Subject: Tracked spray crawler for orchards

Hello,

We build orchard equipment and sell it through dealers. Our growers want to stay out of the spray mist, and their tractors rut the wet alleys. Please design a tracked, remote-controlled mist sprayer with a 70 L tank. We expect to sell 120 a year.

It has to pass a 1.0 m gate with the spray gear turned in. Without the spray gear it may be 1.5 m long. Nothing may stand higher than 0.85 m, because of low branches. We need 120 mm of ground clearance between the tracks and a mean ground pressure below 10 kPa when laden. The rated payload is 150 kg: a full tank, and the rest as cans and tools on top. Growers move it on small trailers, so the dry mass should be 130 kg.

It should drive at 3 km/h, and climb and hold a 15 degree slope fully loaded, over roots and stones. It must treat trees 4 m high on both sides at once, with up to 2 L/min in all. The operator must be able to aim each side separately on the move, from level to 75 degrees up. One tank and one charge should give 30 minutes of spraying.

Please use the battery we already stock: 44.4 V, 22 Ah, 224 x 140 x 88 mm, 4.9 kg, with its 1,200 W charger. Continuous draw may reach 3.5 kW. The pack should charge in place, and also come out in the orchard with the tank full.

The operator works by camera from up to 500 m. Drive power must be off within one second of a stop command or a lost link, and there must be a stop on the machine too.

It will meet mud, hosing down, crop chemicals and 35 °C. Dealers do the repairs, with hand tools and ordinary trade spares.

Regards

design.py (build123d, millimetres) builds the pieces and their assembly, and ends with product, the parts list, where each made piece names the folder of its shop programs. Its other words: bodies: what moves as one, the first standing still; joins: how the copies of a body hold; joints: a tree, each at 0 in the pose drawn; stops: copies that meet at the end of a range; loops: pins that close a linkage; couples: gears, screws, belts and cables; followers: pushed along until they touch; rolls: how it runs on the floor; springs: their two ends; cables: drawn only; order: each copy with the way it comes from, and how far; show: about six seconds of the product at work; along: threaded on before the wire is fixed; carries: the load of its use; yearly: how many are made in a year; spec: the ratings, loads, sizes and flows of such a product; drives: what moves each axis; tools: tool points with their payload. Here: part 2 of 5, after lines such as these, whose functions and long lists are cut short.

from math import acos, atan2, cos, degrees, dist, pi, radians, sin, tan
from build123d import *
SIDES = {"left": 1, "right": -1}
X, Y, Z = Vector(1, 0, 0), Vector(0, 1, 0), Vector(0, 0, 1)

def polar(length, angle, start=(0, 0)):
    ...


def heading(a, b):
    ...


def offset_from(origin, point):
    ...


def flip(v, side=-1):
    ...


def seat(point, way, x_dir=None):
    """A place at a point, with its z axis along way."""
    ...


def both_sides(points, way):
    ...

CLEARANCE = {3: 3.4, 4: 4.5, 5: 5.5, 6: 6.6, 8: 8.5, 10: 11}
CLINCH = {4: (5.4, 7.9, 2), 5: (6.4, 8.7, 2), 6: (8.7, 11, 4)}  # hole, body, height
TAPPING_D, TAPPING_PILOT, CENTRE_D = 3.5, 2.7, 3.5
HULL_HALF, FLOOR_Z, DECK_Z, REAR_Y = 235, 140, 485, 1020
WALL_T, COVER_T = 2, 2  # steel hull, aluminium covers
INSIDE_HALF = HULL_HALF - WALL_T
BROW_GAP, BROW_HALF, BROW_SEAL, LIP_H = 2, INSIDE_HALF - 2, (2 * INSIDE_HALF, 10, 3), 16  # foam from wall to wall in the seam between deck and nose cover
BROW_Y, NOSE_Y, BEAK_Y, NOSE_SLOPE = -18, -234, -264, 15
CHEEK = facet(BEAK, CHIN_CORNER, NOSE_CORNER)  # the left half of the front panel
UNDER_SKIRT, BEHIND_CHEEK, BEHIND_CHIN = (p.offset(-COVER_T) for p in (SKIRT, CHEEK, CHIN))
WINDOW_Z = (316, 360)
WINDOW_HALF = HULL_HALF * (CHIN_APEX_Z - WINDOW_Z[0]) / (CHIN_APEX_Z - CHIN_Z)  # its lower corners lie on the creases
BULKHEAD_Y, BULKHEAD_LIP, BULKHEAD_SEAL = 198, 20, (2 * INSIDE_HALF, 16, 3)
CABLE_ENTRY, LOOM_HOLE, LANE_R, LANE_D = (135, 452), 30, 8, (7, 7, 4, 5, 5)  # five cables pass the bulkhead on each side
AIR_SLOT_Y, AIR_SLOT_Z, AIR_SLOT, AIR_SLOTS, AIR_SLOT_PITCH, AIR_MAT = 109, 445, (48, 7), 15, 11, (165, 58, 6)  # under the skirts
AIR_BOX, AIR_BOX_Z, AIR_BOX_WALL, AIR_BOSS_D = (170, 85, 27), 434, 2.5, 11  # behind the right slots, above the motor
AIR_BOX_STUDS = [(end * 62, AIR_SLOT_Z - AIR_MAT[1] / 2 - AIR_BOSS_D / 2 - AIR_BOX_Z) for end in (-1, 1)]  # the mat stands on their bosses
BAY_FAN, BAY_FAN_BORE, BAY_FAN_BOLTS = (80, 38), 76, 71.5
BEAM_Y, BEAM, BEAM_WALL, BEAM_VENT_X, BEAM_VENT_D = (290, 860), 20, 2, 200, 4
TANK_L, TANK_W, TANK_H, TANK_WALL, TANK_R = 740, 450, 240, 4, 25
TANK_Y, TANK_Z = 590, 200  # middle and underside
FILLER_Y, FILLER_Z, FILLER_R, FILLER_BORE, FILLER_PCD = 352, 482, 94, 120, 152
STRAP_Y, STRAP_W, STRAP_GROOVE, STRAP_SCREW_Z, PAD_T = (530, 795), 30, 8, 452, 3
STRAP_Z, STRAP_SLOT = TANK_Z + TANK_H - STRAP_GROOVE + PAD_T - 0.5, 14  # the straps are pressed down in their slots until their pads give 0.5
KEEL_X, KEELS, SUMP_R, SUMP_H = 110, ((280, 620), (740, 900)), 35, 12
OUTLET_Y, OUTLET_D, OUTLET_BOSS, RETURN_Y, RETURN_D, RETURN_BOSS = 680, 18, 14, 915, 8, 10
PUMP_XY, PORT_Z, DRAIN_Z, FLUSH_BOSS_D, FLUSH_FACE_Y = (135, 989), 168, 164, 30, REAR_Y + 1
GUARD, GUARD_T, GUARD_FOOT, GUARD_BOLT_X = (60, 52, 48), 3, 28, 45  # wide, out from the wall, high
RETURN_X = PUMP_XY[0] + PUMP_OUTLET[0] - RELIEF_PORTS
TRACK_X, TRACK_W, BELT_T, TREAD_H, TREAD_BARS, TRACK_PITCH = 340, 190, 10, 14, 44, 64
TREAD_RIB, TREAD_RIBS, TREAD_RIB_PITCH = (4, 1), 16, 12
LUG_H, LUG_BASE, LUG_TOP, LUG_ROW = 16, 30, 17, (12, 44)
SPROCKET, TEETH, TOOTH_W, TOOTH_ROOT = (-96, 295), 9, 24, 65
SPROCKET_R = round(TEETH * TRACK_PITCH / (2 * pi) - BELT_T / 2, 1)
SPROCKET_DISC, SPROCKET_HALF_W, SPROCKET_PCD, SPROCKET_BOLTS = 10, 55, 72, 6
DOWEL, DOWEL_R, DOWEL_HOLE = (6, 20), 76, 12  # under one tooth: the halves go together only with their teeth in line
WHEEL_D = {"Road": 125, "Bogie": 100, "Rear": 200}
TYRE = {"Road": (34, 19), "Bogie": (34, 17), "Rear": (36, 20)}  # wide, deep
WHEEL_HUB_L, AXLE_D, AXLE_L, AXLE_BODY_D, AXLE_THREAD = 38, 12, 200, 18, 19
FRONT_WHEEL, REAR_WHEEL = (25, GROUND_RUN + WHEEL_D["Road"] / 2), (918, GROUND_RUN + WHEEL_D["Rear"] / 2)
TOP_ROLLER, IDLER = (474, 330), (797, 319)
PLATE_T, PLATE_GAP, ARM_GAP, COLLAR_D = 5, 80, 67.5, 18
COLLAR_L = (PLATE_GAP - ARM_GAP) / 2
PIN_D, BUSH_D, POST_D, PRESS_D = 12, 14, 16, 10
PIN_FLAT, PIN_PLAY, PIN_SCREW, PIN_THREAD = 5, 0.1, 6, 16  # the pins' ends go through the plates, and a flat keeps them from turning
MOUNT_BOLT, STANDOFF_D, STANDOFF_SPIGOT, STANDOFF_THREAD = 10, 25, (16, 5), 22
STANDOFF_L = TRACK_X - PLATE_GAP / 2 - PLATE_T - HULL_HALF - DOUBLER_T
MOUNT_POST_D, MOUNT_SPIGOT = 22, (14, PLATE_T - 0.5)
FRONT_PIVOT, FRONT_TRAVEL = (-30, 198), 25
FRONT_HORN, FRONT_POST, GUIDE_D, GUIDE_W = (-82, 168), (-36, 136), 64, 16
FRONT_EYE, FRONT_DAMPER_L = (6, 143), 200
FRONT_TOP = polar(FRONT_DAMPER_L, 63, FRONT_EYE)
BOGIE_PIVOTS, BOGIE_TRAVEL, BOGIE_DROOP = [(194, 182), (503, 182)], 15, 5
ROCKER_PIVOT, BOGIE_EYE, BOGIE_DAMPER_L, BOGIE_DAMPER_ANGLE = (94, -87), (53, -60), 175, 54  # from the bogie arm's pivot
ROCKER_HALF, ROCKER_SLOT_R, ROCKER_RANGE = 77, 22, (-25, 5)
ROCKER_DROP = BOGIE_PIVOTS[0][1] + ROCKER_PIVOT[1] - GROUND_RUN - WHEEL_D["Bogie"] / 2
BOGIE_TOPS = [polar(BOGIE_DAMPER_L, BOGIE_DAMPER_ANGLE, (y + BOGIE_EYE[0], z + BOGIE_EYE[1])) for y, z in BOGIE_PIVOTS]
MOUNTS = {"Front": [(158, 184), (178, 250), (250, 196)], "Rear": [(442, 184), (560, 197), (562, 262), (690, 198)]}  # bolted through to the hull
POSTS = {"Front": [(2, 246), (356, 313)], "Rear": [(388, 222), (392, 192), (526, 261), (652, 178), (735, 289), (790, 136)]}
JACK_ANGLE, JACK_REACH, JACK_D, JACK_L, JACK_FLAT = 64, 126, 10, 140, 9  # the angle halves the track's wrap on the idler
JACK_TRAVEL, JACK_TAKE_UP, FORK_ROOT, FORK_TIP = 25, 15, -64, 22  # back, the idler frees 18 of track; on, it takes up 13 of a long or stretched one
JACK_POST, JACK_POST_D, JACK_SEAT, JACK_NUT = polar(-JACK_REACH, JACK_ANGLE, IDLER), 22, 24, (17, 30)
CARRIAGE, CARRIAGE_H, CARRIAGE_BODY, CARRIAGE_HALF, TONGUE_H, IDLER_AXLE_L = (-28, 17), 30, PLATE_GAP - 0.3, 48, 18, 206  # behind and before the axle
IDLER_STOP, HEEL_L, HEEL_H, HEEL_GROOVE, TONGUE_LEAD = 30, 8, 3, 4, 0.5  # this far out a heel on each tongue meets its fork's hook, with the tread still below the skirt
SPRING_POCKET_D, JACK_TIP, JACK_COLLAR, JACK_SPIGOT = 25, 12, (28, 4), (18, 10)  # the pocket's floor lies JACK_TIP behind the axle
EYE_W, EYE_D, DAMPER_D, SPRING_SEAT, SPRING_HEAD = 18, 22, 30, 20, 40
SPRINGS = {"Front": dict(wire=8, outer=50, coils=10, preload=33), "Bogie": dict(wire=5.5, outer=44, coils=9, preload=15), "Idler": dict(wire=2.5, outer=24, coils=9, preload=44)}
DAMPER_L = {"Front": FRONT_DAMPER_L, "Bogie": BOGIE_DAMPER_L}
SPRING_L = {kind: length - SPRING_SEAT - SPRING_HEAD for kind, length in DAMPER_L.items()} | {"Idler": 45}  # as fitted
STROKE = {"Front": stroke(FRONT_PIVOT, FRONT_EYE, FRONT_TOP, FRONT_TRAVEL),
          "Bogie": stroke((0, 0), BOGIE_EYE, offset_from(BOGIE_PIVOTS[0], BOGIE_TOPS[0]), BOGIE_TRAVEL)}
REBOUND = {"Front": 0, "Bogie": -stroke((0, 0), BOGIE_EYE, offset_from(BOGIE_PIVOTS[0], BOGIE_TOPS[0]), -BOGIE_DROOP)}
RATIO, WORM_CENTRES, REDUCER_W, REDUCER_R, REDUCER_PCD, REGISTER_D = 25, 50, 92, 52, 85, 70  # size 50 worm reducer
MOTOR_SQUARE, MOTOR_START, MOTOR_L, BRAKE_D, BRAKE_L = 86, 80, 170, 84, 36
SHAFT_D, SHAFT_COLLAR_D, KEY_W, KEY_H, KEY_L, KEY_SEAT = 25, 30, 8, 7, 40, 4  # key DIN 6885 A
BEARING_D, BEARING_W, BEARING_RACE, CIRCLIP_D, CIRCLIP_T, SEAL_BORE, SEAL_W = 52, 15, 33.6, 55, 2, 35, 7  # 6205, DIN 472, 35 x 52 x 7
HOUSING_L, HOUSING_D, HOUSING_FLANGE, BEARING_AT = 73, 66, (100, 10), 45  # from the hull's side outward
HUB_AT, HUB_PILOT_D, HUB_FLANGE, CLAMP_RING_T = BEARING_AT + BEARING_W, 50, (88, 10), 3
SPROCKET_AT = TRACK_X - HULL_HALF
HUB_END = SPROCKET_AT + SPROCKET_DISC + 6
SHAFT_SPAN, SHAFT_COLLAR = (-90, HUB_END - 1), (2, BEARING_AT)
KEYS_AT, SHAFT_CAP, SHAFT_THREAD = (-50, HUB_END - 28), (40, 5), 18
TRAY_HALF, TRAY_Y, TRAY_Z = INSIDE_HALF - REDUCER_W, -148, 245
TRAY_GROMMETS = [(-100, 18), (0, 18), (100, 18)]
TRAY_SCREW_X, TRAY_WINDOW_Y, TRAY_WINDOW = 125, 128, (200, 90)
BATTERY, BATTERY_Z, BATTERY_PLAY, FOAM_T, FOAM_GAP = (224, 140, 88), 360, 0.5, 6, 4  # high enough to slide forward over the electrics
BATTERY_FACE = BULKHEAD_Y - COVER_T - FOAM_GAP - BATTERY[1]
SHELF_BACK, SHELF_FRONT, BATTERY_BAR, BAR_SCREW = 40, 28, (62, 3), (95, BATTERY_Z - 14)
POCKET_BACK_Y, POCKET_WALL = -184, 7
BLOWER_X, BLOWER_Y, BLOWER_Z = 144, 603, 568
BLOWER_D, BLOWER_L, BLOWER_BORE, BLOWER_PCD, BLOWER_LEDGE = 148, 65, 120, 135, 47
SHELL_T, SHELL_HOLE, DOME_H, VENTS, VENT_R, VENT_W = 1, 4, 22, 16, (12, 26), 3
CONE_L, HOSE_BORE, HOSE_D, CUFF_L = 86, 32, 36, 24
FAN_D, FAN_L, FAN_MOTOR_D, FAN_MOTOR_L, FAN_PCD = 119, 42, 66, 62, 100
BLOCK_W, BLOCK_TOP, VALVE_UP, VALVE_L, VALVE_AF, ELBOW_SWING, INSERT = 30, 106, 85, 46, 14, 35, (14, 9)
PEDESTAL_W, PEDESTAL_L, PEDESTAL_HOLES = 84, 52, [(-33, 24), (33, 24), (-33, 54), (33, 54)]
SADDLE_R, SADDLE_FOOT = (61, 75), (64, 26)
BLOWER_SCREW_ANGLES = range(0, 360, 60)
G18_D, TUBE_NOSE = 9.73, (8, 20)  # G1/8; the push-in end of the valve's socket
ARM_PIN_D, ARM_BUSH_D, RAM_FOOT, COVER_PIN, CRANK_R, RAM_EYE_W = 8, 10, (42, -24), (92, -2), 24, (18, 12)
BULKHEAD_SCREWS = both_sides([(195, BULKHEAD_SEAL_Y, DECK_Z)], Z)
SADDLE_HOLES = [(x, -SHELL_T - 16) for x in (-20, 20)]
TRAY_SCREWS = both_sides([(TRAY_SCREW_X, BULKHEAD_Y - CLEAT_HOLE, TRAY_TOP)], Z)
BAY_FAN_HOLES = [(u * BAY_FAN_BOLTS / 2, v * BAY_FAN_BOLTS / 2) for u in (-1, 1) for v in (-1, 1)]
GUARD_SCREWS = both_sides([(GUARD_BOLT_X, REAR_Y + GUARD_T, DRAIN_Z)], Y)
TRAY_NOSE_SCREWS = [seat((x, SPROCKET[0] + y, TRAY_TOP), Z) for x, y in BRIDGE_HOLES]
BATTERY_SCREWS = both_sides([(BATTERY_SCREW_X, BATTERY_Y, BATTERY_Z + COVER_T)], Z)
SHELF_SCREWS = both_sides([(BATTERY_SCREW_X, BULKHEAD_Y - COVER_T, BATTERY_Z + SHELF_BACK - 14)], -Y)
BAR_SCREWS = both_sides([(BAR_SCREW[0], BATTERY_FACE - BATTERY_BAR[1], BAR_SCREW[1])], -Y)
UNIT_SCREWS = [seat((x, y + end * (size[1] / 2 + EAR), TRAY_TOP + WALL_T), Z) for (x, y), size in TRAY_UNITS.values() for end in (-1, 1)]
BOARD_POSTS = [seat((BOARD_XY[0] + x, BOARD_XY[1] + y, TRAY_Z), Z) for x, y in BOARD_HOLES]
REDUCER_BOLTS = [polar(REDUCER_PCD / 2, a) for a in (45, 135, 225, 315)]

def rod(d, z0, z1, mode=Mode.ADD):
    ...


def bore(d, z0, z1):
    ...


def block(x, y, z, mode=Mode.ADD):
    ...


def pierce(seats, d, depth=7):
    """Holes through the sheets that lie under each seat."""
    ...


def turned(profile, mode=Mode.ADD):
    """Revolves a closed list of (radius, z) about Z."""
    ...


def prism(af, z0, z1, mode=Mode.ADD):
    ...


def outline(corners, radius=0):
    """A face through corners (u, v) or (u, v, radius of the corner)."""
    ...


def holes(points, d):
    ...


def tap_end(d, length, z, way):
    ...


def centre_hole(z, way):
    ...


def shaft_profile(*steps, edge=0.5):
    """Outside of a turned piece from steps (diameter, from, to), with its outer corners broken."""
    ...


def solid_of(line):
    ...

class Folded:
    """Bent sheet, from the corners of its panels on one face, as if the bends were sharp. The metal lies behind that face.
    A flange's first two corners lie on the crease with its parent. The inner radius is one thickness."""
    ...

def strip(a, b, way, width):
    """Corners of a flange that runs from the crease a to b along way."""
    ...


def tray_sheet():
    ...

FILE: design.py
def make_tray():
    """Carries the electrics, and on its sides the pack's shelf"""
    with BuildPart() as tray:
        add(tray_sheet().solid())
        pierce(TRAY_NOSE_SCREWS, CLEARANCE[4] + 1)
        pierce(TRAY_SCREWS, CLEARANCE[5] + 1)
        pierce(BATTERY_SCREWS, CLINCH[5][0])
        pierce(UNIT_SCREWS, CLINCH[4][0])
        pierce(BOARD_POSTS, 4.2)
        pierce([(*p, TRAY_Z) for p in TRAY_GROMMETS], LOOM_HOLE)
        with BuildSketch(Plane((0, TRAY_WINDOW_Y, TRAY_Z))):  # the controllers' warm air rises here
            RectangleRounded(*TRAY_WINDOW, 10)
        extrude(amount=WALL_T, mode=Mode.SUBTRACT)
    return tray.part


def battery_shelf_sheet():
    w, half, back = TRAY_HALF, BATTERY[0] / 2, BULKHEAD_Y - COVER_T
    sheet = Folded(COVER_T, Z, [(-w, BATTERY_FACE, BATTERY_Z), (w, BATTERY_FACE, BATTERY_Z), (w, back, BATTERY_Z), (-w, back, BATTERY_Z)])
    sheet.flange(strip((-half, BATTERY_FACE, BATTERY_Z), (half, BATTERY_FACE, BATTERY_Z), -Z, SHELF_FRONT))
    sheet.flange(strip((-w, back, BATTERY_Z), (w, back, BATTERY_Z), Z, SHELF_BACK))
    return sheet


def make_battery_shelf():
    """The pack slides on it; its back is screwed to the bulkhead, which keeps the tray's sides from swaying"""
    with BuildPart() as shelf:
        add(battery_shelf_sheet().solid())
        pierce(BATTERY_SCREWS + SHELF_SCREWS, CLEARANCE[5] + 1)
        pierce(BAR_SCREWS, CLINCH[5][0])
    return shelf.part


def battery_strap_sheet():
    w, h, y = BATTERY[0] / 2 + BATTERY_PLAY + COVER_T, BATTERY[2] + BATTERY_PLAY + COVER_T, STRAP_W / 2
    sheet = Folded(COVER_T, Z, [(-w, -y, h), (w, -y, h), (w, y, h), (-w, y, h)])
    for side in SIDES.values():
        leg = sheet.flange(strip((side * w, -y, h), (side * w, y, h), -Z, h - COVER_T))
        sheet.flange(strip((side * w, -y, COVER_T), (side * w, y, COVER_T), X * side, 22), leg)
    return sheet


def make_battery_strap():
    """A hoop that stays on the shelf; the pack slides through it"""
    with BuildPart() as strap:
        add(battery_strap_sheet().solid())
        pierce([(s.position.X, 0, 0) for s in BATTERY_SCREWS], CLEARANCE[5] + 0.5)
    return strap.part


def make_battery_bar():
    """Two thumb screws draw it against the shelf, and the pack into the foam behind it"""
    with BuildPart() as bar:
        with BuildSketch():
            with Locations((0, BATTERY_Z - SHELF_FRONT)):
                RectangleRounded(BATTERY[0], BATTERY_BAR[0], 6, align=(Align.CENTER, Align.MIN))
            holes([(side * BAR_SCREW[0], BAR_SCREW[1]) for side in SIDES.values()], CLEARANCE[5])
        extrude(amount=BATTERY_BAR[1])
    return bar.part


def make_air_box():
    """Carries the bay's fan, and shuts the mat in behind the slots. Its rim stands on the wall, at z = 0"""
    (long, high, deep), wall, mat_up = AIR_BOX, AIR_BOX_WALL, AIR_SLOT_Z - AIR_BOX_Z
    with BuildPart() as box:
        with BuildSketch():
            RectangleRounded(long, high, wall + 1)
        extrude(amount=deep)
        block((wall - long / 2, long / 2 - wall), (wall - high / 2, high / 2 - wall), (0, deep - wall), Mode.SUBTRACT)
        with Locations((0, mat_up)), GridLocations(AIR_MAT[0] - 50, AIR_MAT[1] - 10, 2, 2):
            rod(8, AIR_MAT[2], deep)
        with Locations(*AIR_BOX_STUDS):
            rod(AIR_BOSS_D, 0, deep)
            bore(CLEARANCE[4] + 0.5, 0, deep)
        bore(BAY_FAN_BORE, 0, deep)
        pierce([(*p, deep) for p in BAY_FAN_HOLES], CLEARANCE[4], wall)
    return box.part


def drain_guard_sheet():
    w, y, (low, high) = GUARD[0] / 2, REAR_Y + GUARD[1], (DRAIN_Z + way * GUARD[2] / 2 for way in (-1, 1))
    sheet = Folded(GUARD_T, Y, [(-w, y, low), (w, y, low), (w, y, high), (-w, y, high)])
    for side in SIDES.values():
        leg = sheet.flange(strip((side * w, y, low), (side * w, y, high), -Y, GUARD[1] - GUARD_T))
        sheet.flange(strip((side * w, REAR_Y + GUARD_T, low), (side * w, REAR_Y + GUARD_T, high), X * side, GUARD_FOOT), leg)
    return sheet


def make_drain_guard():
    """Takes a knock from behind off the drain cock; the plug and a hose pass through its hole"""
    with BuildPart() as guard:
        add(drain_guard_sheet().solid())
        pierce(GUARD_SCREWS, CLEARANCE[6] + 0.4, GUARD_T)
        pierce([seat((0, REAR_Y + GUARD[1], DRAIN_Z), Y)], 30)
    return guard.part


def tank_strap_sheet():
    w, y = INSIDE_HALF, STRAP_W / 2
    sheet = Folded(WALL_T, -Z, [(-w, -y, 0), (w, -y, 0), (w, y, 0), (-w, y, 0)])
    for side in SIDES.values():
        sheet.flange(strip((side * w, -y, 0), (side * w, y, 0), Z, STRAP_SCREW_Z - STRAP_Z + 11))
    return sheet


def make_tank_strap():
    """Lies in a groove of the tank and ties the hull's sides together"""
    with BuildPart() as strap:
        add(tank_strap_sheet().solid())
        pierce(both_sides([(INSIDE_HALF, 0, STRAP_SCREW_Z - STRAP_Z)], X), CLINCH[5][0])
    return strap.part


PAD_W, PAD_CORNER, TANK_PAD_L = BEAM - 2, 2, TANK_W - 2 * TANK_R


def pad(length, width, thickness):
    with BuildPart() as rubber:
        with BuildSketch():
            RectangleRounded(length, width, PAD_CORNER)
        extrude(amount=thickness)
    return rubber.part


def make_tank_pad():
    return pad(TANK_PAD_L, PAD_W, PAD_T)


def make_battery_pad():
    return pad(BATTERY[0] - 20, STRAP_W - 2, FOAM_T)


def make_brow_seal():
    return pad(*BROW_SEAL)


def make_bulkhead_seal():
    """Keeps what is spilt on the tank out of the dry bay"""
    with BuildPart() as seal:
        add(pad(*BULKHEAD_SEAL))
        pierce([(s.position.X, 0, BULKHEAD_SEAL[2]) for s in BULKHEAD_SCREWS], CLEARANCE[5])
    return seal.part


def groove(half_floor, inset):
    """Section of a moulded groove that opens toward +v at v = 0."""
    deep, run, floor = STRAP_GROOVE + inset, STRAP_GROOVE + inset + 5, half_floor + inset * tan(radians(22.5))
    return outline([(-floor - run, 5), (-floor, -deep, 6 + inset), (floor, -deep, 6 + inset), (floor + run, 5)])


def keel(length, inset):
    """The room of a groove in the tank's bottom, with sloping ends."""
    with BuildPart(mode=Mode.PRIVATE) as room:
        for plane, half_floor, mode in ((Plane.XZ, 10, Mode.ADD), (Plane.YZ, length / 2 - STRAP_GROOVE, Mode.INTERSECT)):
            with BuildSketch(plane) as section:
                add(groove(half_floor, inset), rotation=180)
            extrude(section.sketch, amount=length, both=True, mode=mode)
    return room.part


def tank_body(inset=0):
    """The tank's skin, or with an inset its room. The origin is the middle of its underside."""
    seat_z = FILLER_Z - TANK_Z - inset
    with BuildPart() as body:
        with Locations((0, 0, TANK_H / 2)):
            Box(TANK_W - 2 * inset, TANK_L - 2 * inset, TANK_H - 2 * inset)
        fillet(body.edges(), TANK_R - inset)
        with BuildSketch(Plane.YZ):  # grooves for the straps
            with Locations(*[(y - TANK_Y, TANK_H) for y in STRAP_Y]):
                add(groove(STRAP_W / 2 + 4, inset))
        extrude(amount=TANK_W, both=True, mode=Mode.SUBTRACT)
        for start, end in KEELS:  # stiffening grooves in the bottom; the liquid runs round their ends to the sump
            with Locations(*[(side * KEEL_X, (start + end) / 2 - TANK_Y) for side in SIDES.values()]):
                add(keel(end - start, inset), mode=Mode.SUBTRACT)
        r = SUMP_R - inset * tan(radians(22.5))
        with BuildPart(mode=Mode.PRIVATE) as sump:
            turned([(0, inset + 5), (SUMP_R + 24, inset + 5), (SUMP_R + 24, inset), (r + SUMP_H, inset, 6 + inset), (r, inset - SUMP_H, 10 - inset), (0, inset - SUMP_H)])
        with Locations((0, OUTLET_Y - TANK_Y)):
            add(sump.part)
        r, low = FILLER_R - inset, TANK_H - inset
        with BuildPart(mode=Mode.PRIVATE) as neck:
            turned([(0, low - 5), (FILLER_R + 12, low - 5), (FILLER_R + 12, low), (r + 2, low, 8 + inset), (r, seat_z, 8 - inset), (0, seat_z)])
        with Locations((0, FILLER_Y - TANK_Y)):
            add(neck.part)
    return body.part


FILLER_SCREWS = [polar(FILLER_PCD / 2, a) for a in range(0, 360, 60)]


def make_tank():
    with BuildPart() as tank:
        add(tank_body())
        add(tank_body(TANK_WALL), mode=Mode.SUBTRACT)
        with Locations((0, FILLER_Y - TANK_Y, FILLER_Z - TANK_Z)):
            bore(FILLER_BORE, 1, -10)
            pierce(FILLER_SCREWS, CLEARANCE[4] + 0.5)
        pierce([seat((0, OUTLET_Y - TANK_Y, -SUMP_H), -Z)], OUTLET_D)
        pierce(both_sides([(RETURN_X, RETURN_Y - TANK_Y, TANK_H)], Z), RETURN_D)
    return tank.part


CAMERA_Z, CAMERA_HOLES = sum(WINDOW_Z) / 2, (-15, 15)


def make_camera_pocket():
    """The black recess behind the nose's window."""
    with BuildPart() as pocket:
        block((-WINDOW_HALF - POCKET_WALL, WINDOW_HALF + POCKET_WALL), (BEAK_Y, POCKET_BACK_Y), (WINDOW_Z[0] - POCKET_WALL, WINDOW_Z[1] + POCKET_WALL))
        for panel in (BEHIND_CHIN, BEHIND_CHEEK, Plane(flip(BEHIND_CHEEK.origin), z_dir=flip(CHEEK.z_dir))):
            split(bisect_by=panel, keep=Keep.BOTTOM)
        block((-WINDOW_HALF, WINDOW_HALF), (BEAK_Y, POCKET_BACK_Y - 3), WINDOW_Z, Mode.SUBTRACT)
        for z in (WINDOW_Z[0], WINDOW_Z[1] + POCKET_WALL):  # the sharp lips are blunted
            chamfer(pocket.edges().filter_by_position(Axis.Z, z - 0.01, z + 0.01).sort_by(Axis.Y)[:1 if z == WINDOW_Z[0] else 2], 0.8)
        pierce([seat((0, POCKET_BACK_Y, CAMERA_Z), Y)], 16.5)
        pierce([seat((x, POCKET_BACK_Y, CAMERA_Z), Y) for x in CAMERA_HOLES], CLEARANCE[3] + 0.2)
    return pocket.part


# ================================================================ suspension; flat pieces are drawn in (y, z)
AXLE_HOLE = AXLE_D + 0.3


def slanted_slot(y, low, high, width, lean):
    return outline([(y, low), (y + width, low), (y + width + lean, high), (y + lean, high)], min(2.5, width / 3))


def pin_holes(points):
    """Each takes a pin's end, with its flat toward the rear."""
    with BuildSketch(mode=Mode.PRIVATE) as hole:
        Circle(PIN_D / 2 + PIN_PLAY)
        with Locations((PIN_FLAT + PIN_PLAY, 0)):
            Rectangle(PIN_D, PIN_D, align=(Align.MIN, Align.CENTER), mode=Mode.SUBTRACT)
    return [Pos(*p) * hole.sketch.face() for p in points]


def make_front_plate():
    with BuildPart() as plate:
        with BuildSketch():
            add(outline([(-56, 196, 12), (-34, 178, 14), (10, 192, 60), (62, 196, 70), (112, 166, 20), (226, 166, 6), (238, 180, 6), (270, 180, 8), (296, 248, 30),
                         (330, 262, 20), (352, 246, 12), (372, 262, 12), (382, 300, 15), (368, 330, 12), (118, 330, 20), (98, 338, 14), (78, 330, 20), (6, 330, 16),
                         (0, 300, 60), (-9, 256, 40), (-32, 224, 40)]))
            add(outline([(18, 226), (76, 226), (102, 294), (42, 294)], 4), mode=Mode.SUBTRACT)  # shows the red spring
            for y, low in ((132, 240), (188, 240), (234, 248)):
                add(slanted_slot(y, low, 295, 15, (295 - low) * tan(radians(20))), mode=Mode.SUBTRACT)
            add(pin_holes([FRONT_PIVOT, FRONT_TOP, BOGIE_PIVOTS[0], BOGIE_TOPS[0]]), mode=Mode.SUBTRACT)
            holes(POSTS["Front"], CLEARANCE[8])
            holes(MOUNTS["Front"], MOUNT_SPIGOT[0] + 0.2)
        extrude(amount=PLATE_T)
    return plate.part


def make_rear_plate():
    along = lambda s, up: polar(up, JACK_ANGLE + 90, polar(s, JACK_ANGLE, IDLER))
    (ty, tz), (ry, rz) = TOP_ROLLER, REAR_WHEEL
    with BuildPart() as plate:
        with BuildSketch():
            add(outline([(346, 166, 12), (640, 166, 60), (728, 150, 10), (750, 122, 12), (ry + 4, rz - 24, 18), (ry + 28, rz, 20), (ry + 8, rz + 24, 18), (836, 192, 40),
                         (722, 230, 14), (714, 258, 14), (*along(FORK_ROOT, 16), 20), (*along(FORK_ROOT, -22), 10), (*along(FORK_TIP, -22), 5), (*along(FORK_TIP, 22), 5), (724, 305, 40),
                         (646, 282, 14), (622, 266, 20), (502, 302, 40),
                         (ty + 10, tz + 20, 16), (ty - 24, tz + 16, 16), (452, 246, 12), (380, 246, 12)]))
            for k in range(8):  # louvres
                add(slanted_slot(418 + 19 * k, 211, 238, 6, 22), mode=Mode.SUBTRACT)
            for window in ([(472, 302), (472, 266), (514, 266)], [(596, 192), (616, 192), (638, 232), (624, 240)], [(662, 246), (676, 220), (706, 238)],
                           [(712, 168), (748, 164), (748, 192)], [(762, 158), (822, 164), (776, 190)], [(682, 264), (696, 262), (716, 284)]):
                add(outline(window, 2.5), mode=Mode.SUBTRACT)
            with Locations(along(CARRIAGE[0] - JACK_TRAVEL, 0)):  # the idler slides in this fork; it is open, so that no end of it stands in the lugs' way
                RectangleRounded(JACK_REACH, TONGUE_H + 0.3, 1, rotation=JACK_ANGLE, align=(Align.MIN, Align.CENTER), mode=Mode.SUBTRACT)
                # the heel's way in the upper prong, which ends in the hook; the track presses the tongue on the lower one
                RectangleRounded(JACK_TRAVEL + HEEL_L + IDLER_STOP, TONGUE_H / 2 + HEEL_H + 0.5, 0.5, rotation=JACK_ANGLE, align=(Align.MIN, Align.MIN), mode=Mode.SUBTRACT)
            add(pin_holes([BOGIE_PIVOTS[1], BOGIE_TOPS[1]]), mode=Mode.SUBTRACT)
            holes([JACK_POST, *POSTS["Rear"]], CLEARANCE[8])
            holes(MOUNTS["Rear"], MOUNT_SPIGOT[0] + 0.2)
            holes([TOP_ROLLER, REAR_WHEEL], AXLE_HOLE)
        extrude(amount=PLATE_T)
    return plate.part


def make_front_arm():
    """About its pivot."""
    with BuildPart() as arm:
        with BuildSketch():
            add(outline([(-14, 20, 14), (-30, -8, 20), (-68, -26, 9), (-56, -44, 9), (-34, -36, 12), (-20, -52, 12), (-16, -72, 10), (2, -78, 14), (42, -130, 16),
                         (76, -122, 16), (50, -74, 30), (49, -48, 10), (28, -28, 30), (16, 14, 14)]))
            add(outline([(2, -20), (10, -18), (22, -50), (10, -56)], 2.5), mode=Mode.SUBTRACT)
            holes([(0, 0)], BUSH_D)
            add(pin_holes([offset_from(FRONT_PIVOT, p) for p in (FRONT_EYE, FRONT_HORN)]), mode=Mode.SUBTRACT)
            holes([offset_from(FRONT_PIVOT, FRONT_POST)], CLEARANCE[8])
            holes([offset_from(FRONT_PIVOT, FRONT_WHEEL)], AXLE_HOLE)
        extrude(amount=PLATE_T)
    return arm.part


ROCKER_STOP = (ROCKER_PIVOT[0], ROCKER_PIVOT[1] + ROCKER_SLOT_R)


def make_bogie_arm():
    """About its pivot."""
    with BuildPart() as arm:
        with BuildSketch():
            add(outline([(-24, 0, 16), (40, -72, 20), (92, -110, 16), (114, -90, 16), (108, -52, 12), (62, -34, 30), (4, 24, 16)]))
            holes([(0, 0), ROCKER_PIVOT], BUSH_D)
            holes([BOGIE_EYE, ROCKER_STOP], PRESS_D)
        extrude(amount=PLATE_T)
    return arm.part


def make_rocker():
    """About its pivot; the bogie arm's stop pin runs in the curved slot."""
    half = [(30, -16, 20), (ROCKER_HALF + 2, -ROCKER_DROP - 18, 14), (ROCKER_HALF + 20, -ROCKER_DROP + 4, 14), (26, 37, 30)]
    with BuildPart() as rocker:
        with BuildSketch():
            add(outline(half + [(-y, z, r) for y, z, r in half[::-1]]))
            with BuildLine(mode=Mode.PRIVATE) as way:
                CenterArc((0, 0), ROCKER_SLOT_R, 90 - ROCKER_RANGE[1], ROCKER_RANGE[1] - ROCKER_RANGE[0])
            SlotArc(way.edge(), PRESS_D + 0.6, mode=Mode.SUBTRACT)
            add(pin_holes([(0, 0)]), mode=Mode.SUBTRACT)
            holes([(way * ROCKER_HALF, -ROCKER_DROP) for way in (-1, 1)], AXLE_HOLE)
        extrude(amount=PLATE_T)
    return rocker.part


POST_THREAD, PIN_RUN_D = 18, PIN_D - 0.05


def tapped_pin(d, length, thread=8, deep=POST_THREAD):
    with BuildPart() as bar:
        turned(solid_of(shaft_profile((d, -length / 2, length / 2))))
        for way in (-1, 1):
            tap_end(thread, deep, way * length / 2, way)
    return bar.part


def make_post():
    return tapped_pin(POST_D, PLATE_GAP)


def make_arm_post():
    return tapped_pin(POST_D, ARM_GAP)


PIN_FLAT_L = PLATE_T + 0.2


def keyed_pin(gap):
    """Goes through both plates and bears in their holes; a washer and a screw on each end keep it there.
    The front coil-over bends it with 385 MPa at its stop, and 113 more for each kN of a blow; the bar, bought quenched and tempered, bears 750."""
    end = gap / 2 + PLATE_T
    with BuildPart() as pin:
        add(tapped_pin(PIN_RUN_D, 2 * end, PIN_SCREW, PIN_THREAD))
        for way in (-1, 1):
            block((PIN_FLAT, PIN_D), (-PIN_D, PIN_D), (way * (end - PIN_FLAT_L), way * end), Mode.SUBTRACT)
    return pin.part


def make_pivot_pin():
    return keyed_pin(PLATE_GAP)


def make_tie_pin():
    return keyed_pin(ARM_GAP)


def make_jack_post():
    """Takes the tensioning screw"""
    with BuildPart() as post:
        add(tapped_pin(JACK_POST_D, PLATE_GAP))
        block((-JACK_POST_D, -JACK_FLAT), (-JACK_POST_D, JACK_POST_D), (-JACK_SEAT / 2, JACK_SEAT / 2), Mode.SUBTRACT)  # seat of the lock nut
        Cylinder(JACK_D / 2, 2 * JACK_POST_D, rotation=(0, 90, 0), mode=Mode.SUBTRACT)
    return post.part


def pressed_pin_profile(end):
    d, shoulder = PRESS_D + 0.04, ARM_GAP / 2
    return shaft_profile((d, -shoulder - end, -shoulder), (PIN_RUN_D, -shoulder, shoulder), (d, shoulder, shoulder + end), edge=0.4)


DAMPER_PIN_PROFILE, STOP_PIN_PROFILE = pressed_pin_profile(PLATE_T), pressed_pin_profile(COLLAR_L + PLATE_T - 0.25)


def make_damper_pin():
    with BuildPart() as pin:
        turned(solid_of(DAMPER_PIN_PROFILE))
    return pin.part


def make_stop_pin():
    with BuildPart() as pin:
        turned(solid_of(STOP_PIN_PROFILE))
    return pin.part


STANDOFF_PROFILE = shaft_profile((STANDOFF_SPIGOT[0], -STANDOFF_SPIGOT[1], 0), (STANDOFF_D, 0, STANDOFF_L))


def make_standoff():
    """Welded to a doubler, in whose hole its spigot sits; a module's through bolt goes into it"""
    with BuildPart() as standoff:
        turned(solid_of(STANDOFF_PROFILE))
        tap_end(MOUNT_BOLT, STANDOFF_THREAD, STANDOFF_L, 1)
    return standoff.part


MOUNT_POST_HALF = PLATE_GAP / 2 + MOUNT_SPIGOT[1]
MOUNT_POST_PROFILE = shaft_profile((MOUNT_SPIGOT[0], -MOUNT_POST_HALF, -PLATE_GAP / 2), (MOUNT_POST_D, -PLATE_GAP / 2, PLATE_GAP / 2), (MOUNT_SPIGOT[0], PLATE_GAP / 2, MOUNT_POST_HALF), edge=0.4)


def make_mount_post():
    """Its spigots locate both plates, and the bolt to the hull goes through it"""
    with BuildPart() as post:
        turned(solid_of(MOUNT_POST_PROFILE))
        bore(CLEARANCE[MOUNT_BOLT], -MOUNT_POST_HALF, MOUNT_POST_HALF)
    return post.part


def axle_profile(gap):
    """The wheel seats are 0.03 under their 12 mm bores; the ends are threaded M12."""
    seat_d, end = AXLE_D - 0.03, AXLE_L / 2
    half = [(AXLE_BODY_D / 2, gap / 2 - 0.5), (AXLE_BODY_D / 2 - 0.5, gap / 2), (seat_d / 2, gap / 2), (seat_d / 2, end - 1.2), (seat_d / 2 - 1.2, end)]
    return [(r, -z) for r, z in half[::-1]] + half


def wheel_axle(gap):
    with BuildPart() as axle:
        turned(solid_of(axle_profile(gap)))
        for way in (-1, 1):
            centre_hole(way * AXLE_L / 2, way)
    return axle.part


def make_axle():
    return wheel_axle(PLATE_GAP)


def make_front_axle():
    return wheel_axle(ARM_GAP)


IDLER_AXLE_PROFILE = shaft_profile((PIN_RUN_D, -IDLER_AXLE_L / 2, IDLER_AXLE_L / 2), edge=1.2)


def make_idler_axle():
    with BuildPart() as axle:
        turned(solid_of(IDLER_AXLE_PROFILE))
    return axle.part

def make_idler_carriage():
    """Its tongues slide in the plates' slots, and their heels keep it in; the spring and the jack screw's tip bear on the floor of its pocket"""
    with BuildPart() as carriage:
        block(CARRIAGE, (-TONGUE_H / 2, TONGUE_H / 2), (-CARRIAGE_HALF, CARRIAGE_HALF))
        block((CARRIAGE[0], CARRIAGE[0] + HEEL_L), (0, TONGUE_H / 2 + HEEL_H), (-CARRIAGE_HALF, CARRIAGE_HALF))
        ends = carriage.edges().filter_by(Axis.Z).group_by(Axis.X)
        chamfer(ends[0] + ends[-1], 1)
        with Locations((CARRIAGE[0] + HEEL_L + HEEL_GROOVE / 2, TONGUE_H / 2)):  # takes the cutter's radius out of the heel's face
            bore(HEEL_GROOVE, -CARRIAGE_HALF, CARRIAGE_HALF)
        chamfer(carriage.faces().filter_by(Axis.Z).edges(), TONGUE_LEAD)  # leads the plates over the tongues
        block(CARRIAGE, (-CARRIAGE_H / 2, CARRIAGE_H / 2), (-CARRIAGE_BODY / 2, CARRIAGE_BODY / 2))
        bore(AXLE_D, -CARRIAGE_HALF, CARRIAGE_HALF)
        with Locations(seat((0, 0, 0), X)):
            bore(SPRING_POCKET_D, CARRIAGE[0], -JACK_TIP)
    return carriage.part


JACK_COLLAR_L = JACK_COLLAR[1] + JACK_SPIGOT[1]
JACK_COLLAR_PROFILE = shaft_profile((JACK_COLLAR[0], 0, JACK_COLLAR[1]), (JACK_SPIGOT[0], JACK_COLLAR[1], JACK_COLLAR_L))


def make_jack_collar():
    """Seats the idler's spring; it is set on the jack screw with thread lock"""
    with BuildPart() as collar:
        turned(solid_of(JACK_COLLAR_PROFILE))
        bore(JACK_D, 0, JACK_COLLAR_L)
    return collar.part


SLEEVES = {"Collar": (COLLAR_D, AXLE_D + 0.2, COLLAR_L), "Upper spacer": (18, PIN_D + 0.2, (PLATE_GAP - EYE_W - 0.5) / 2),
           "Lower spacer": (18, PIN_D + 0.2, (ARM_GAP - EYE_W - 0.5) / 2), "Ram spacer": (12, ARM_PIN_D + 0.2, 12.5)}  # outside, bore, length


def plain_sleeve(name):
    outside, inside, length = SLEEVES[name]
    with BuildPart() as tube:
        turned(solid_of(shaft_profile((outside, 0, length), edge=0.3)))
        bore(inside, 0, length)
    return tube.part


def make_collar():
    return plain_sleeve("Collar")


def make_upper_spacer():
    return plain_sleeve("Upper spacer")


def make_lower_spacer():
    return plain_sleeve("Lower spacer")


def make_ram_spacer():
    return plain_sleeve("Ram spacer")


def spring(kind):
    """The room that the coil takes as fitted; its turns are left out"""
    size = SPRINGS[kind]
    with BuildPart() as coil:
        rod(size["outer"], 0, SPRING_L[kind])
        bore(size["outer"] - 2 * size["wire"], 0, SPRING_L[kind])
    return coil.part


def make_front_spring():
    return spring("Front")


def make_bogie_spring():
    return spring("Bogie")


def make_idler_spring():
    return spring("Idler")


BUMPER_TOP, ROD_D, PISTON_D, GUIDE_L, PRELOAD_RING_D = 50, 10, 22, 8, 54


def damper_eye(z):
    with Locations(Location((0, 0, z), (0, 90, 0))):
        rod(EYE_D, -EYE_W / 2, EYE_W / 2)
        bore(PIN_D, -EYE_W, EYE_W)


def make_damper_rod(kind):
    """From the lower eye, z toward the upper one: spring seat, bumper, rod and piston."""
    piston = BUMPER_TOP + STROKE[kind] + GUIDE_L + REBOUND[kind]
    with BuildPart() as part:
        turned([(0, 8), (7, 8), (9, 15), (SPRINGS[kind]["outer"] / 2, 17), (SPRINGS[kind]["outer"] / 2, SPRING_SEAT), (16, SPRING_SEAT), (16, SPRING_SEAT + 4), (10, SPRING_SEAT + 4),
                (10, BUMPER_TOP), (ROD_D / 2, BUMPER_TOP), (ROD_D / 2, piston), (PISTON_D / 2, piston), (PISTON_D / 2, piston + 8), (0, piston + 8)])
        damper_eye(0)
    return part.part


def make_damper_body(kind):
    low, top = BUMPER_TOP + STROKE[kind], DAMPER_L[kind]
    with BuildPart() as part:
        turned(solid_of([(DAMPER_D / 2 - 1, low), (DAMPER_D / 2, low + 1), (DAMPER_D / 2, top - 22), (8, top - 15), (7, top - 8)]))
        damper_eye(top)
        bore(PISTON_D + 0.1, low + GUIDE_L, top - 26)
        bore(ROD_D + 0.1, low, low + GUIDE_L)
    return part.part


def make_preload_ring():
    with BuildPart() as ring:
        rod(PRELOAD_RING_D, 0, 8)
        bore(DAMPER_D, 0, 8)
        with Locations((0, 0, 6)), PolarLocations(PRELOAD_RING_D / 2, 6):
            Box(6, 5, 4, mode=Mode.SUBTRACT)  # for the hook spanner
    return ring.part


WHEEL_BEARING = (28, 8, 17)  # 6001-2RS: outside, wide, inner ring


def make_tyre(kind):
    r, (w, deep) = WHEEL_D[kind] / 2, TYRE[kind]
    half = [(r - deep, w / 2 - 1), (r - 9, w / 2 - 1), (r - 8, w / 2), (r, w / 2, 5)]
    with BuildPart() as tyre:
        turned(half + [(a, -z, *rest) for a, z, *rest in half[::-1]])
    return tyre.part


def make_wheel_centre(kind):
    r, w, boss = WHEEL_D[kind] / 2 - TYRE[kind][1], TYRE[kind][0] / 2 - 1, WHEEL_HUB_L / 2 - 2
    outside, wide, _ = WHEEL_BEARING
    half = [(11, boss - wide), (outside / 2, boss - wide), (outside / 2, boss), (19, boss), (21, 7), (r - 6, 7), (r - 3, w), (r, w)]
    with BuildPart() as centre:
        turned(half + [(a, -z) for a, z in half[::-1]])
        if kind == "Rear":
            with PolarLocations((18 + r - 2) / 2, 8):
                Box(r - 20, 4, 2 * w - 2)  # ribs
    return centre.part


def make_wheel_bearings():
    """The pair of sealed bearings and the sleeve that a wheel comes with."""
    outside, wide, inner = WHEEL_BEARING
    boss, end = WHEEL_HUB_L / 2 - 2, WHEEL_HUB_L / 2
    half = [(AXLE_D / 2, end), (inner / 2, end), (inner / 2, boss - 0.5), (outside / 2 - 0.05, boss - 0.5),
            (outside / 2 - 0.05, boss - wide + 0.05), (inner / 2, boss - wide + 0.05)]
    with BuildPart() as pair:
        turned(half + [(a, -z) for a, z in half[::-1]])
    return pair.part


GUIDE_RACE = 19


def make_guide_roller():
    """Runs between the rows of lugs, and holds the track off the front arm's horns"""
    with BuildPart() as roller:
        turned([(GUIDE_RACE / 2 + 0.05, -GUIDE_W / 2), (GUIDE_D / 2, -GUIDE_W / 2, 3), (GUIDE_D / 2, GUIDE_W / 2, 3), (GUIDE_RACE / 2 + 0.05, GUIDE_W / 2)])
    return roller.part


# ================================================================ track and drive
# Along its cords the loop round these wheels is TREAD_BARS x TRACK_PITCH long.
TRACK_WHEELS = [(SPROCKET, SPROCKET_R), (FRONT_HORN, GUIDE_D / 2), (FRONT_WHEEL, WHEEL_D["Road"] / 2), (REAR_WHEEL, WHEEL_D["Rear"] / 2), (IDLER, WHEEL_D["Road"] / 2), (TOP_ROLLER, WHEEL_D["Road"] / 2)]


def track_wraps():
    """For each wheel that bends the track: centre, radius, the angle at which the track arrives, and the angle that it wraps."""
    leave = [heading(a, b) - degrees(acos((ra - rb) / dist(a, b))) for (a, ra), (b, rb) in zip(TRACK_WHEELS, TRACK_WHEELS[1:] + TRACK_WHEELS[:1])]
    return [(centre, r, leave[k - 1], (leave[k] - leave[k - 1]) % 360) for k, (centre, r) in enumerate(TRACK_WHEELS)]


def track_loop(outward):
    wraps = track_wraps()
    with BuildLine() as loop:
        for (centre, r, start, wrap), (ahead, r_ahead, arrive, _) in zip(wraps, wraps[1:] + wraps[:1]):
            CenterArc(centre, r + outward, start, wrap)
            Line(polar(r + outward, start + wrap, centre), polar(r_ahead + outward, arrive, ahead))
    return loop.wire()


def track_links():
    """A place on the belt's cords at each link, y outward; the first lies between two teeth of the sprocket."""
    wraps, runs = track_wraps(), []
    for (centre, r, start, wrap), (ahead, r_ahead, arrive, _) in zip(wraps, wraps[1:] + wraps[:1]):
        r, r_ahead = r + BELT_T / 2, r_ahead + BELT_T / 2
        runs += [(r * radians(wrap), centre, r, start, True), (dist(polar(r, arrive, centre), polar(r_ahead, arrive, ahead)), centre, r, arrive, False)]
    pitch, places = sum(run[0] for run in runs) / TREAD_BARS, []
    s = runs[0][2] * radians((180 / TEETH - runs[0][3]) % (360 / TEETH))
    for length, centre, r, angle, curved in runs:
        while s < length - 1e-6:
            normal = angle + degrees(s / r) * curved
            places.append(Location(polar(0 if curved else s, angle + 90, polar(r, normal, centre)), normal - 90))
            s += pitch
        s -= length
    return places


def track_link():
    """One tread bar with its middle boss, and the two drive lugs behind it."""
    skin, top, edge = BELT_T / 2, BELT_T / 2 + TREAD_H, TRACK_W / 2 - 2
    with BuildPart() as link:
        with BuildSketch():
            Polygon((-10, 0), (10, 0), (5, top), (-5, top))
        extrude(amount=edge, both=True)
        with BuildSketch(Plane.YZ):  # the bar runs out toward the edges
            Polygon((0, -edge), (skin + 3, -edge), (top - 3, -60), (top, -35), (top, 35), (top - 3, 60), (skin + 3, edge), (0, edge))
        extrude(amount=20, both=True, mode=Mode.INTERSECT)
        with BuildSketch(Plane.XZ):
            Polygon((-14, -12), (-8, -22), (8, -22), (14, -12), (14, 12), (8, 22), (-8, 22), (-14, 12))
        extrude(amount=-top)
        for way in (-1, 1):
            with BuildSketch(Plane.XY.offset(way * LUG_ROW[0])):
                Polygon((-LUG_BASE / 2, -skin + 2), (-LUG_TOP / 2, -skin - LUG_H), (LUG_TOP / 2, -skin - LUG_H), (LUG_BASE / 2, -skin + 2))
            extrude(amount=way * (LUG_ROW[1] - LUG_ROW[0]))
    return link.part


def belt_band(outward, width):
    with BuildPart(mode=Mode.PRIVATE) as band:
        with BuildSketch() as loop:
            add(Face(track_loop(outward)))
            add(Face(track_loop(0)), mode=Mode.SUBTRACT)
        extrude(loop.sketch, amount=width / 2, both=True)
    return band.part


def make_track():
    with BuildPart() as track:
        add(belt_band(BELT_T, TRACK_W))
        with Locations(*[(0, 0, (k - (TREAD_RIBS - 1) / 2) * TREAD_RIB_PITCH) for k in range(TREAD_RIBS)]):  # the fine ribs between the tread bars
            add(belt_band(BELT_T + TREAD_RIB[1], TREAD_RIB[0]))
        with Locations(*track_links()):
            add(track_link())
    return track.part


SPROCKET_HOLES = [polar(SPROCKET_PCD / 2, k * 360 / SPROCKET_BOLTS) for k in range(SPROCKET_BOLTS)]


def sprocket_tooth():
    with BuildSketch() as tooth:
        add(outline([(TOOTH_ROOT, -TOOTH_W / 2 + 3, 3), (SPROCKET_R + 2, -TOOTH_W / 2), (SPROCKET_R + 2, TOOTH_W / 2), (TOOTH_ROOT, TOOTH_W / 2 - 3, 3)]))
        Circle(SPROCKET_R, mode=Mode.INTERSECT)
    return tooth.sketch


def make_sprocket_half():
    with BuildPart() as half:
        with BuildSketch():
            Circle(SPROCKET_R)
            holes([(0, 0)], HUB_PILOT_D)
            holes(SPROCKET_HOLES, CLEARANCE[6])
        extrude(amount=SPROCKET_DISC)
        with BuildSketch():
            with PolarLocations(0, TEETH):
                add(sprocket_tooth())
        extrude(amount=SPROCKET_HALF_W)
        with BuildPart(mode=Mode.PRIVATE) as drilled:
            turned([(0, 0), (DOWEL[0] / 2, 0), (DOWEL[0] / 2, DOWEL_HOLE), (0, DOWEL_HOLE + DOWEL[0] / 2 * tan(radians(31)))])
        with Locations((DOWEL_R, 0)):
            add(drilled.part, mode=Mode.SUBTRACT)
    return half.part


def make_clamp_ring():
    with BuildPart() as ring:
        with BuildSketch():
            Circle(HUB_FLANGE[0] / 2)
            holes([(0, 0)], HUB_PILOT_D + 0.5)
            holes(SPROCKET_HOLES, CLEARANCE[6])
        extrude(amount=CLAMP_RING_T)
    return ring.part


HUB_FLANGE_AT = SPROCKET_AT - SPROCKET_DISC - HUB_FLANGE[1]
HUB_PROFILE = shaft_profile((SEAL_BORE, HUB_AT, HUB_FLANGE_AT), (HUB_FLANGE[0], HUB_FLANGE_AT, SPROCKET_AT - SPROCKET_DISC), (HUB_PILOT_D - 0.1, SPROCKET_AT - SPROCKET_DISC, HUB_END), edge=1)
KEYWAY_TOP = SHAFT_D / 2 + 3.3


def make_sprocket_hub():
    """z runs outward from the hull's side; the seal runs on its nose, which clamps the bearing"""
    with BuildPart() as hub:
        turned(solid_of(HUB_PROFILE))
        bore(SHAFT_D, HUB_AT, HUB_END)
        block((0, KEYWAY_TOP), (-KEY_W / 2, KEY_W / 2), (HUB_AT, HUB_END), Mode.SUBTRACT)
        with Locations(*SPROCKET_HOLES):
            bore(6, HUB_FLANGE_AT, HUB_FLANGE_AT + HUB_FLANGE[1])
    return hub.part


BEARING_SEAT_D, SLIP_D = SHAFT_D + 0.01, SHAFT_D - 0.03  # k5; a slip fit in the reducer and the hub
SHAFT_PROFILE = shaft_profile((SLIP_D, SHAFT_SPAN[0], SHAFT_COLLAR[0]), (SHAFT_COLLAR_D, *SHAFT_COLLAR), (BEARING_SEAT_D, BEARING_AT, HUB_AT - 1.5), (SLIP_D, HUB_AT, SHAFT_SPAN[1]), edge=0.8)


def make_drive_shaft():
    """z runs outward from the hull's side"""
    with BuildPart() as shaft:
        turned(solid_of(SHAFT_PROFILE))
        tap_end(8, SHAFT_THREAD, SHAFT_SPAN[1], 1)
        centre_hole(SHAFT_SPAN[0], -1)
        with BuildSketch(Plane.YZ.offset(SHAFT_D / 2 - KEY_SEAT)):
            with Locations(*[(0, z) for z in KEYS_AT]):
                SlotOverall(KEY_L, KEY_W, rotation=90)
        extrude(amount=KEY_H, mode=Mode.SUBTRACT)
    return shaft.part


def make_shaft_cap():
    """Draws the hub against the bearing"""
    with BuildPart() as cap:
        turned(solid_of(shaft_profile((SHAFT_CAP[0], 0, SHAFT_CAP[1]))))
        bore(CLEARANCE[8], 0, SHAFT_CAP[1])
    return cap.part


REGISTER_L, HOUSING_BORE, CIRCLIP_SLOT = 5, 44, 2.15
HOUSING_PROFILE = shaft_profile((REGISTER_D - 0.05, -REGISTER_L, 0), (HOUSING_FLANGE[0], 0, HOUSING_FLANGE[1]), (HOUSING_D, HOUSING_FLANGE[1], HOUSING_L), edge=0.8)
HOUSING_INSIDE = [(HOUSING_BORE / 2, -REGISTER_L), (HOUSING_BORE / 2, BEARING_AT), (BEARING_D / 2, BEARING_AT), (BEARING_D / 2, HOUSING_L - 1), (BEARING_D / 2 + 0.6, HOUSING_L)]


def make_bearing_housing():
    """Its spigot goes through the hull's side into the reducer"""
    with BuildPart() as housing:
        turned(HOUSING_PROFILE + HOUSING_INSIDE[::-1])
        bore(CIRCLIP_D, HUB_AT, HUB_AT + CIRCLIP_SLOT)
        with Locations(*REDUCER_BOLTS):
            bore(CLEARANCE[8] + 0.5, 0, HOUSING_FLANGE[1])
    return housing.part


WORM = Location((0, WORM_CENTRES, 0), (0, 90, 0))  # the gear motor's z is its output axis; the motor lies along +x


def make_reducer_case():
    w = REDUCER_W / 2
    with BuildPart() as case:
        rod(2 * REDUCER_R, -w, w)
        with Locations(WORM):
            rod(58, -52, MOTOR_START - 8)
            block((-MOTOR_SQUARE / 2, MOTOR_SQUARE / 2), (-MOTOR_SQUARE / 2, MOTOR_SQUARE / 2), (MOTOR_START - 8, MOTOR_START))
            bore(32, -46, MOTOR_START)
        bore(72, -15, 15)
        bore(40.1, -w, w)
        for way in (-1, 1):
            bore(REGISTER_D, way * w, way * (w - 4))
            with Locations(*REDUCER_BOLTS):
                bore(8, way * w, way * (w - 16))
    return case.part


def make_worm_wheel():
    w = REDUCER_W / 2
    with BuildPart() as wheel:
        rod(40, -w, w)
        rod(69, -14.8, 14.8)
        bore(SHAFT_D, -w, w)
        block((0, KEYWAY_TOP), (-KEY_W / 2, KEY_W / 2), (-w, w), Mode.SUBTRACT)
    return wheel.part


def make_worm():
    with BuildPart() as worm:
        with Locations(WORM):
            rod(30, -45.8, MOTOR_START - 1)
            bore(14, MOTOR_START - 32, MOTOR_START)
    return worm.part


def make_motor_stator():
    end = MOTOR_START + MOTOR_L
    with BuildPart() as stator:
        with BuildSketch(Plane(WORM).offset(MOTOR_START)) as frame:
            Rectangle(MOTOR_SQUARE, MOTOR_SQUARE)
            chamfer(frame.vertices(), 12)
        extrude(amount=MOTOR_L)
        with Locations(WORM):
            bore(53, MOTOR_START + 14, end - 14)
            bore(14.1, MOTOR_START, end)
    return stator.part


def make_motor_rotor():
    end = MOTOR_START + MOTOR_L
    with BuildPart() as rotor:
        with Locations(WORM):
            rod(14, MOTOR_START - 30, end + 20)
            rod(52, MOTOR_START + 14.2, end - 14.2)
    return rotor.part


def make_brake_body():
    start = MOTOR_START + MOTOR_L
    with BuildPart() as brake:
        with Locations(WORM):
            rod(BRAKE_D, start, start + BRAKE_L)
            bore(64, start, start + 6.4)
            bore(25, start, start + BRAKE_L)
    return brake.part


def make_brake_disc():
    start = MOTOR_START + MOTOR_L
    with BuildPart() as disc:
        with Locations(WORM):
            rod(62, start + 0.2, start + 6.2)
            rod(24, start + 0.2, start + 18)
            bore(14, start, start + 18)
    return disc.part


# ================================================================ blowers; z runs rearward from the front face, y is up
BLOWER_HOLES = [polar(BLOWER_PCD / 2, a) for a in BLOWER_SCREW_ANGLES]
FAN_HOLES = [polar(FAN_PCD / 2, a) for a in (30, 150, 270)]
LEAD_ANGLE, LEAD_AT, LEAD_D, LEAD_PLUG = 210, 58, 8, (16, 10, 18)
BLOWER_UP = BLOWER_Z - DECK_Z


def blower_body(side):
    with BuildPart() as body:
        rod(BLOWER_D, 0, BLOWER_L)
        chamfer(body.edges().filter_by(GeomType.CIRCLE), 0.6)
        with BuildSketch():  # the block on top, which takes the needle valve
            add(outline([(-BLOCK_W / 2 - 4, 60), (BLOCK_W / 2 + 4, 60), (BLOCK_W / 2 - 1, BLOCK_TOP, 7), (1 - BLOCK_W / 2, BLOCK_TOP, 7)]))
        extrude(amount=BLOWER_L)
        block((-PEDESTAL_W / 2, PEDESTAL_W / 2), (-BLOWER_UP, -50), (BLOWER_L - PEDESTAL_L, BLOWER_L))
        bore(BLOWER_BORE, 0, BLOWER_LEDGE)
        bore(FAN_MOTOR_D + 14, 0, BLOWER_L)
        for top, end in ((70, BLOWER_L), (VALVE_UP + 5, 48)):  # the liquid tube passes the fan here
            with BuildSketch(Plane.XZ.offset(-30)):
                Polygon((0, 10), (4, 14), (4, end), (-4, end), (-4, 14))
            extrude(amount=30 - top, mode=Mode.SUBTRACT)
        with Locations((0, VALVE_UP)):
            bore(INSERT[0] + 0.2, 0, INSERT[1] + 0.2)
            bore(TUBE_NOSE[0] + 0.4, 0, TUBE_NOSE[1] + 2)
        with BuildSketch(Plane((0, 0, LEAD_AT), x_dir=-Z, z_dir=flip((*polar(1, LEAD_ANGLE), 0), side))):  # for the motor's lead; pointed
            Circle(LEAD_D / 2)
            Rectangle(LEAD_D / 2, LEAD_D / 2, rotation=-45, align=Align.MIN)
        extrude(amount=BLOWER_D, mode=Mode.SUBTRACT)
        with Locations(*BLOWER_HOLES):
            bore(TAPPING_PILOT, 0, 15)
            bore(TAPPING_PILOT, BLOWER_L, BLOWER_L - 15)
        with Locations(*FAN_HOLES):
            bore(CLEARANCE[4], BLOWER_LEDGE, BLOWER_L)
        with Locations(*[seat((x, -BLOWER_UP, z), Y) for x, z in PEDESTAL_HOLES]):
            bore(TAPPING_PILOT, 0, 14)
    return body.part


def make_left_blower_body():
    return blower_body(SIDES["left"])


def make_right_blower_body():
    return blower_body(SIDES["right"])


def thickened(mandrel):
    """Section of a spun shell: its inside (radius, z, corner radius), and the outside one thickness below it."""
    points, skin = [Vector(*p[:2]) for p in mandrel], []
    ways = [(b - a).normalized() for a, b in zip(points, points[1:])]
    for k, corner in enumerate(mandrel):
        before, after = ways[max(k - 1, 0)], ways[min(k, len(ways) - 1)]
        outward = (before + after).cross(Z).normalized()
        point = points[k] + outward * (SHELL_T / outward.dot(before.cross(Z)))
        skin.append((point.X, point.Y, *[r + (SHELL_T if before.cross(after).Z > 0 else -SHELL_T) for r in corner[2:]]))
    return mandrel + skin[::-1]


RIM_R = BLOWER_D / 2 - 1
DOME_MANDREL = [(0, -DOME_H), (VENT_R[1] + 6, -DOME_H, 30), (52, -DOME_H + 8, 25), (61, 0, 3), (RIM_R, 0)]
CUFF_AT = BLOWER_L + CONE_L + 4
CONE_MANDREL = [(HOSE_BORE / 2 - 4, -CONE_L - CUFF_L), (HOSE_BORE / 2 - SHELL_T, -CONE_L - CUFF_L, 1.5), (HOSE_BORE / 2 - SHELL_T, -CONE_L, 8),
                (44, -54, 50), (59, -18, 40), (60, 0, 2), (RIM_R, 0)]


def make_intake_dome():
    with BuildPart() as dome:
        turned(thickened(DOME_MANDREL))
        with BuildSketch(Plane.XY.offset(-DOME_H + 1)):
            with PolarLocations(sum(VENT_R) / 2, VENTS):
                SlotOverall(VENT_R[1] - VENT_R[0], VENT_W)
        extrude(amount=-4, mode=Mode.SUBTRACT)
        pierce(BLOWER_HOLES, SHELL_HOLE, 2)
    return dome.part


def make_outlet_cone():
    """Its rim lies on z = 0, the hose spigot points to -z."""
    with BuildPart() as cone:
        turned(thickened(CONE_MANDREL))
        pierce(BLOWER_HOLES, SHELL_HOLE, 2)
    return cone.part


def saddle_sheet():
    z, (w, foot) = -SHELL_T, SADDLE_FOOT
    sheet = Folded(WALL_T, Z, [(-w / 2, -BLOWER_UP, z), (w / 2, -BLOWER_UP, z), (w / 2, 8 - BLOWER_UP, z), (SADDLE_R[1], 8 - BLOWER_UP, z), (SADDLE_R[1], 6, z),
                               (-SADDLE_R[1], 6, z), (-SADDLE_R[1], 8 - BLOWER_UP, z), (-w / 2, 8 - BLOWER_UP, z)])
    sheet.flange(strip((-w / 2, -BLOWER_UP, z), (w / 2, -BLOWER_UP, z), -Z, foot))
    return sheet


def make_saddle():
    """The blue half ring that carries a blower's front."""
    with BuildPart() as saddle:
        add(saddle_sheet().solid())
        with BuildSketch():
            Rectangle(2 * BLOWER_D, 2 * BLOWER_D)
            Circle(SADDLE_R[1] - 0.5, mode=Mode.SUBTRACT)
            Rectangle(SADDLE_FOOT[0], BLOWER_D, align=(Align.CENTER, Align.MAX), mode=Mode.SUBTRACT)
            Circle(SADDLE_R[0] + 1.5)
        extrude(amount=-SHELL_T - WALL_T, mode=Mode.SUBTRACT)
        pierce([p for p in BLOWER_HOLES if p[1] < 1], SHELL_HOLE, 4)
        pierce([seat((x, -BLOWER_UP, z), -Y) for x, z in SADDLE_HOLES], CLINCH[5][0], 3)
    return saddle.part


FAN_FRONT = BLOWER_LEDGE - FAN_L


def make_fan_case():
    """Through-flow motor: air enters the eye, passes the impeller and leaves through the motor's windows."""
    end = BLOWER_LEDGE + FAN_MOTOR_L
    with BuildPart() as case:
        turned([(19, FAN_FRONT), (FAN_D / 2, FAN_FRONT, 6), (FAN_D / 2, BLOWER_LEDGE), (FAN_MOTOR_D / 2, BLOWER_LEDGE), (FAN_MOTOR_D / 2, end, 4), (4.05, end), (4.05, end - 10),
                (16, end - 10), (16, BLOWER_LEDGE - 4), (4.05, BLOWER_LEDGE - 4), (4.05, BLOWER_LEDGE - 10), (FAN_D / 2 - 2, BLOWER_LEDGE - 10), (FAN_D / 2 - 2, FAN_FRONT + 3), (19, FAN_FRONT + 3)])
        with PolarLocations(24.5, 6):
            bore(13, BLOWER_LEDGE - 11, end)
        with Locations(*FAN_HOLES):
            bore(4, BLOWER_LEDGE, BLOWER_LEDGE - 8)
    return case.part


def make_fan_rotor():
    back, end = BLOWER_LEDGE - 15, BLOWER_LEDGE + FAN_MOTOR_L
    with BuildPart() as rotor:
        rod(8, FAN_FRONT + 8, end - 2)
        rod(31, BLOWER_LEDGE - 3.8, end - 10.2)
        rod(100, back - 2, back)
        with Locations((0, 0, back - 11)), PolarLocations(33, 9):
            Box(34, 1.2, 20, rotation=(0, 0, 35))
    return rotor.part


def make_valve_socket():
    """Takes the needle valve's G1/8 thread in front, and the 4 mm tube to the jet behind"""
    with BuildPart() as socket:
        rod(INSERT[0], 0, INSERT[1])
        rod(TUBE_NOSE[0], 0, TUBE_NOSE[1])
        bore(G18_D, 0, INSERT[1] - 1)
        bore(4, 0, TUBE_NOSE[1])
    return socket.part


ELBOW_UP, ELBOW_REACH, VALVE_PORT = 14, 21, VALVE_L - 9


def make_needle_valve():
    """Sets the flow, and with it the size of the droplets; its thread points to -z, its inlet to +y."""
    with BuildPart() as valve:
        rod(G18_D, -7, 0)
        prism(VALVE_AF, 0, VALVE_L)
        rod(9, VALVE_L, VALVE_L + 5)
        bore(4.2, -7, VALVE_PORT)
        with Locations(seat((0, 0, VALVE_PORT), Y)):
            bore(G18_D, 0, VALVE_AF)
    return valve.part
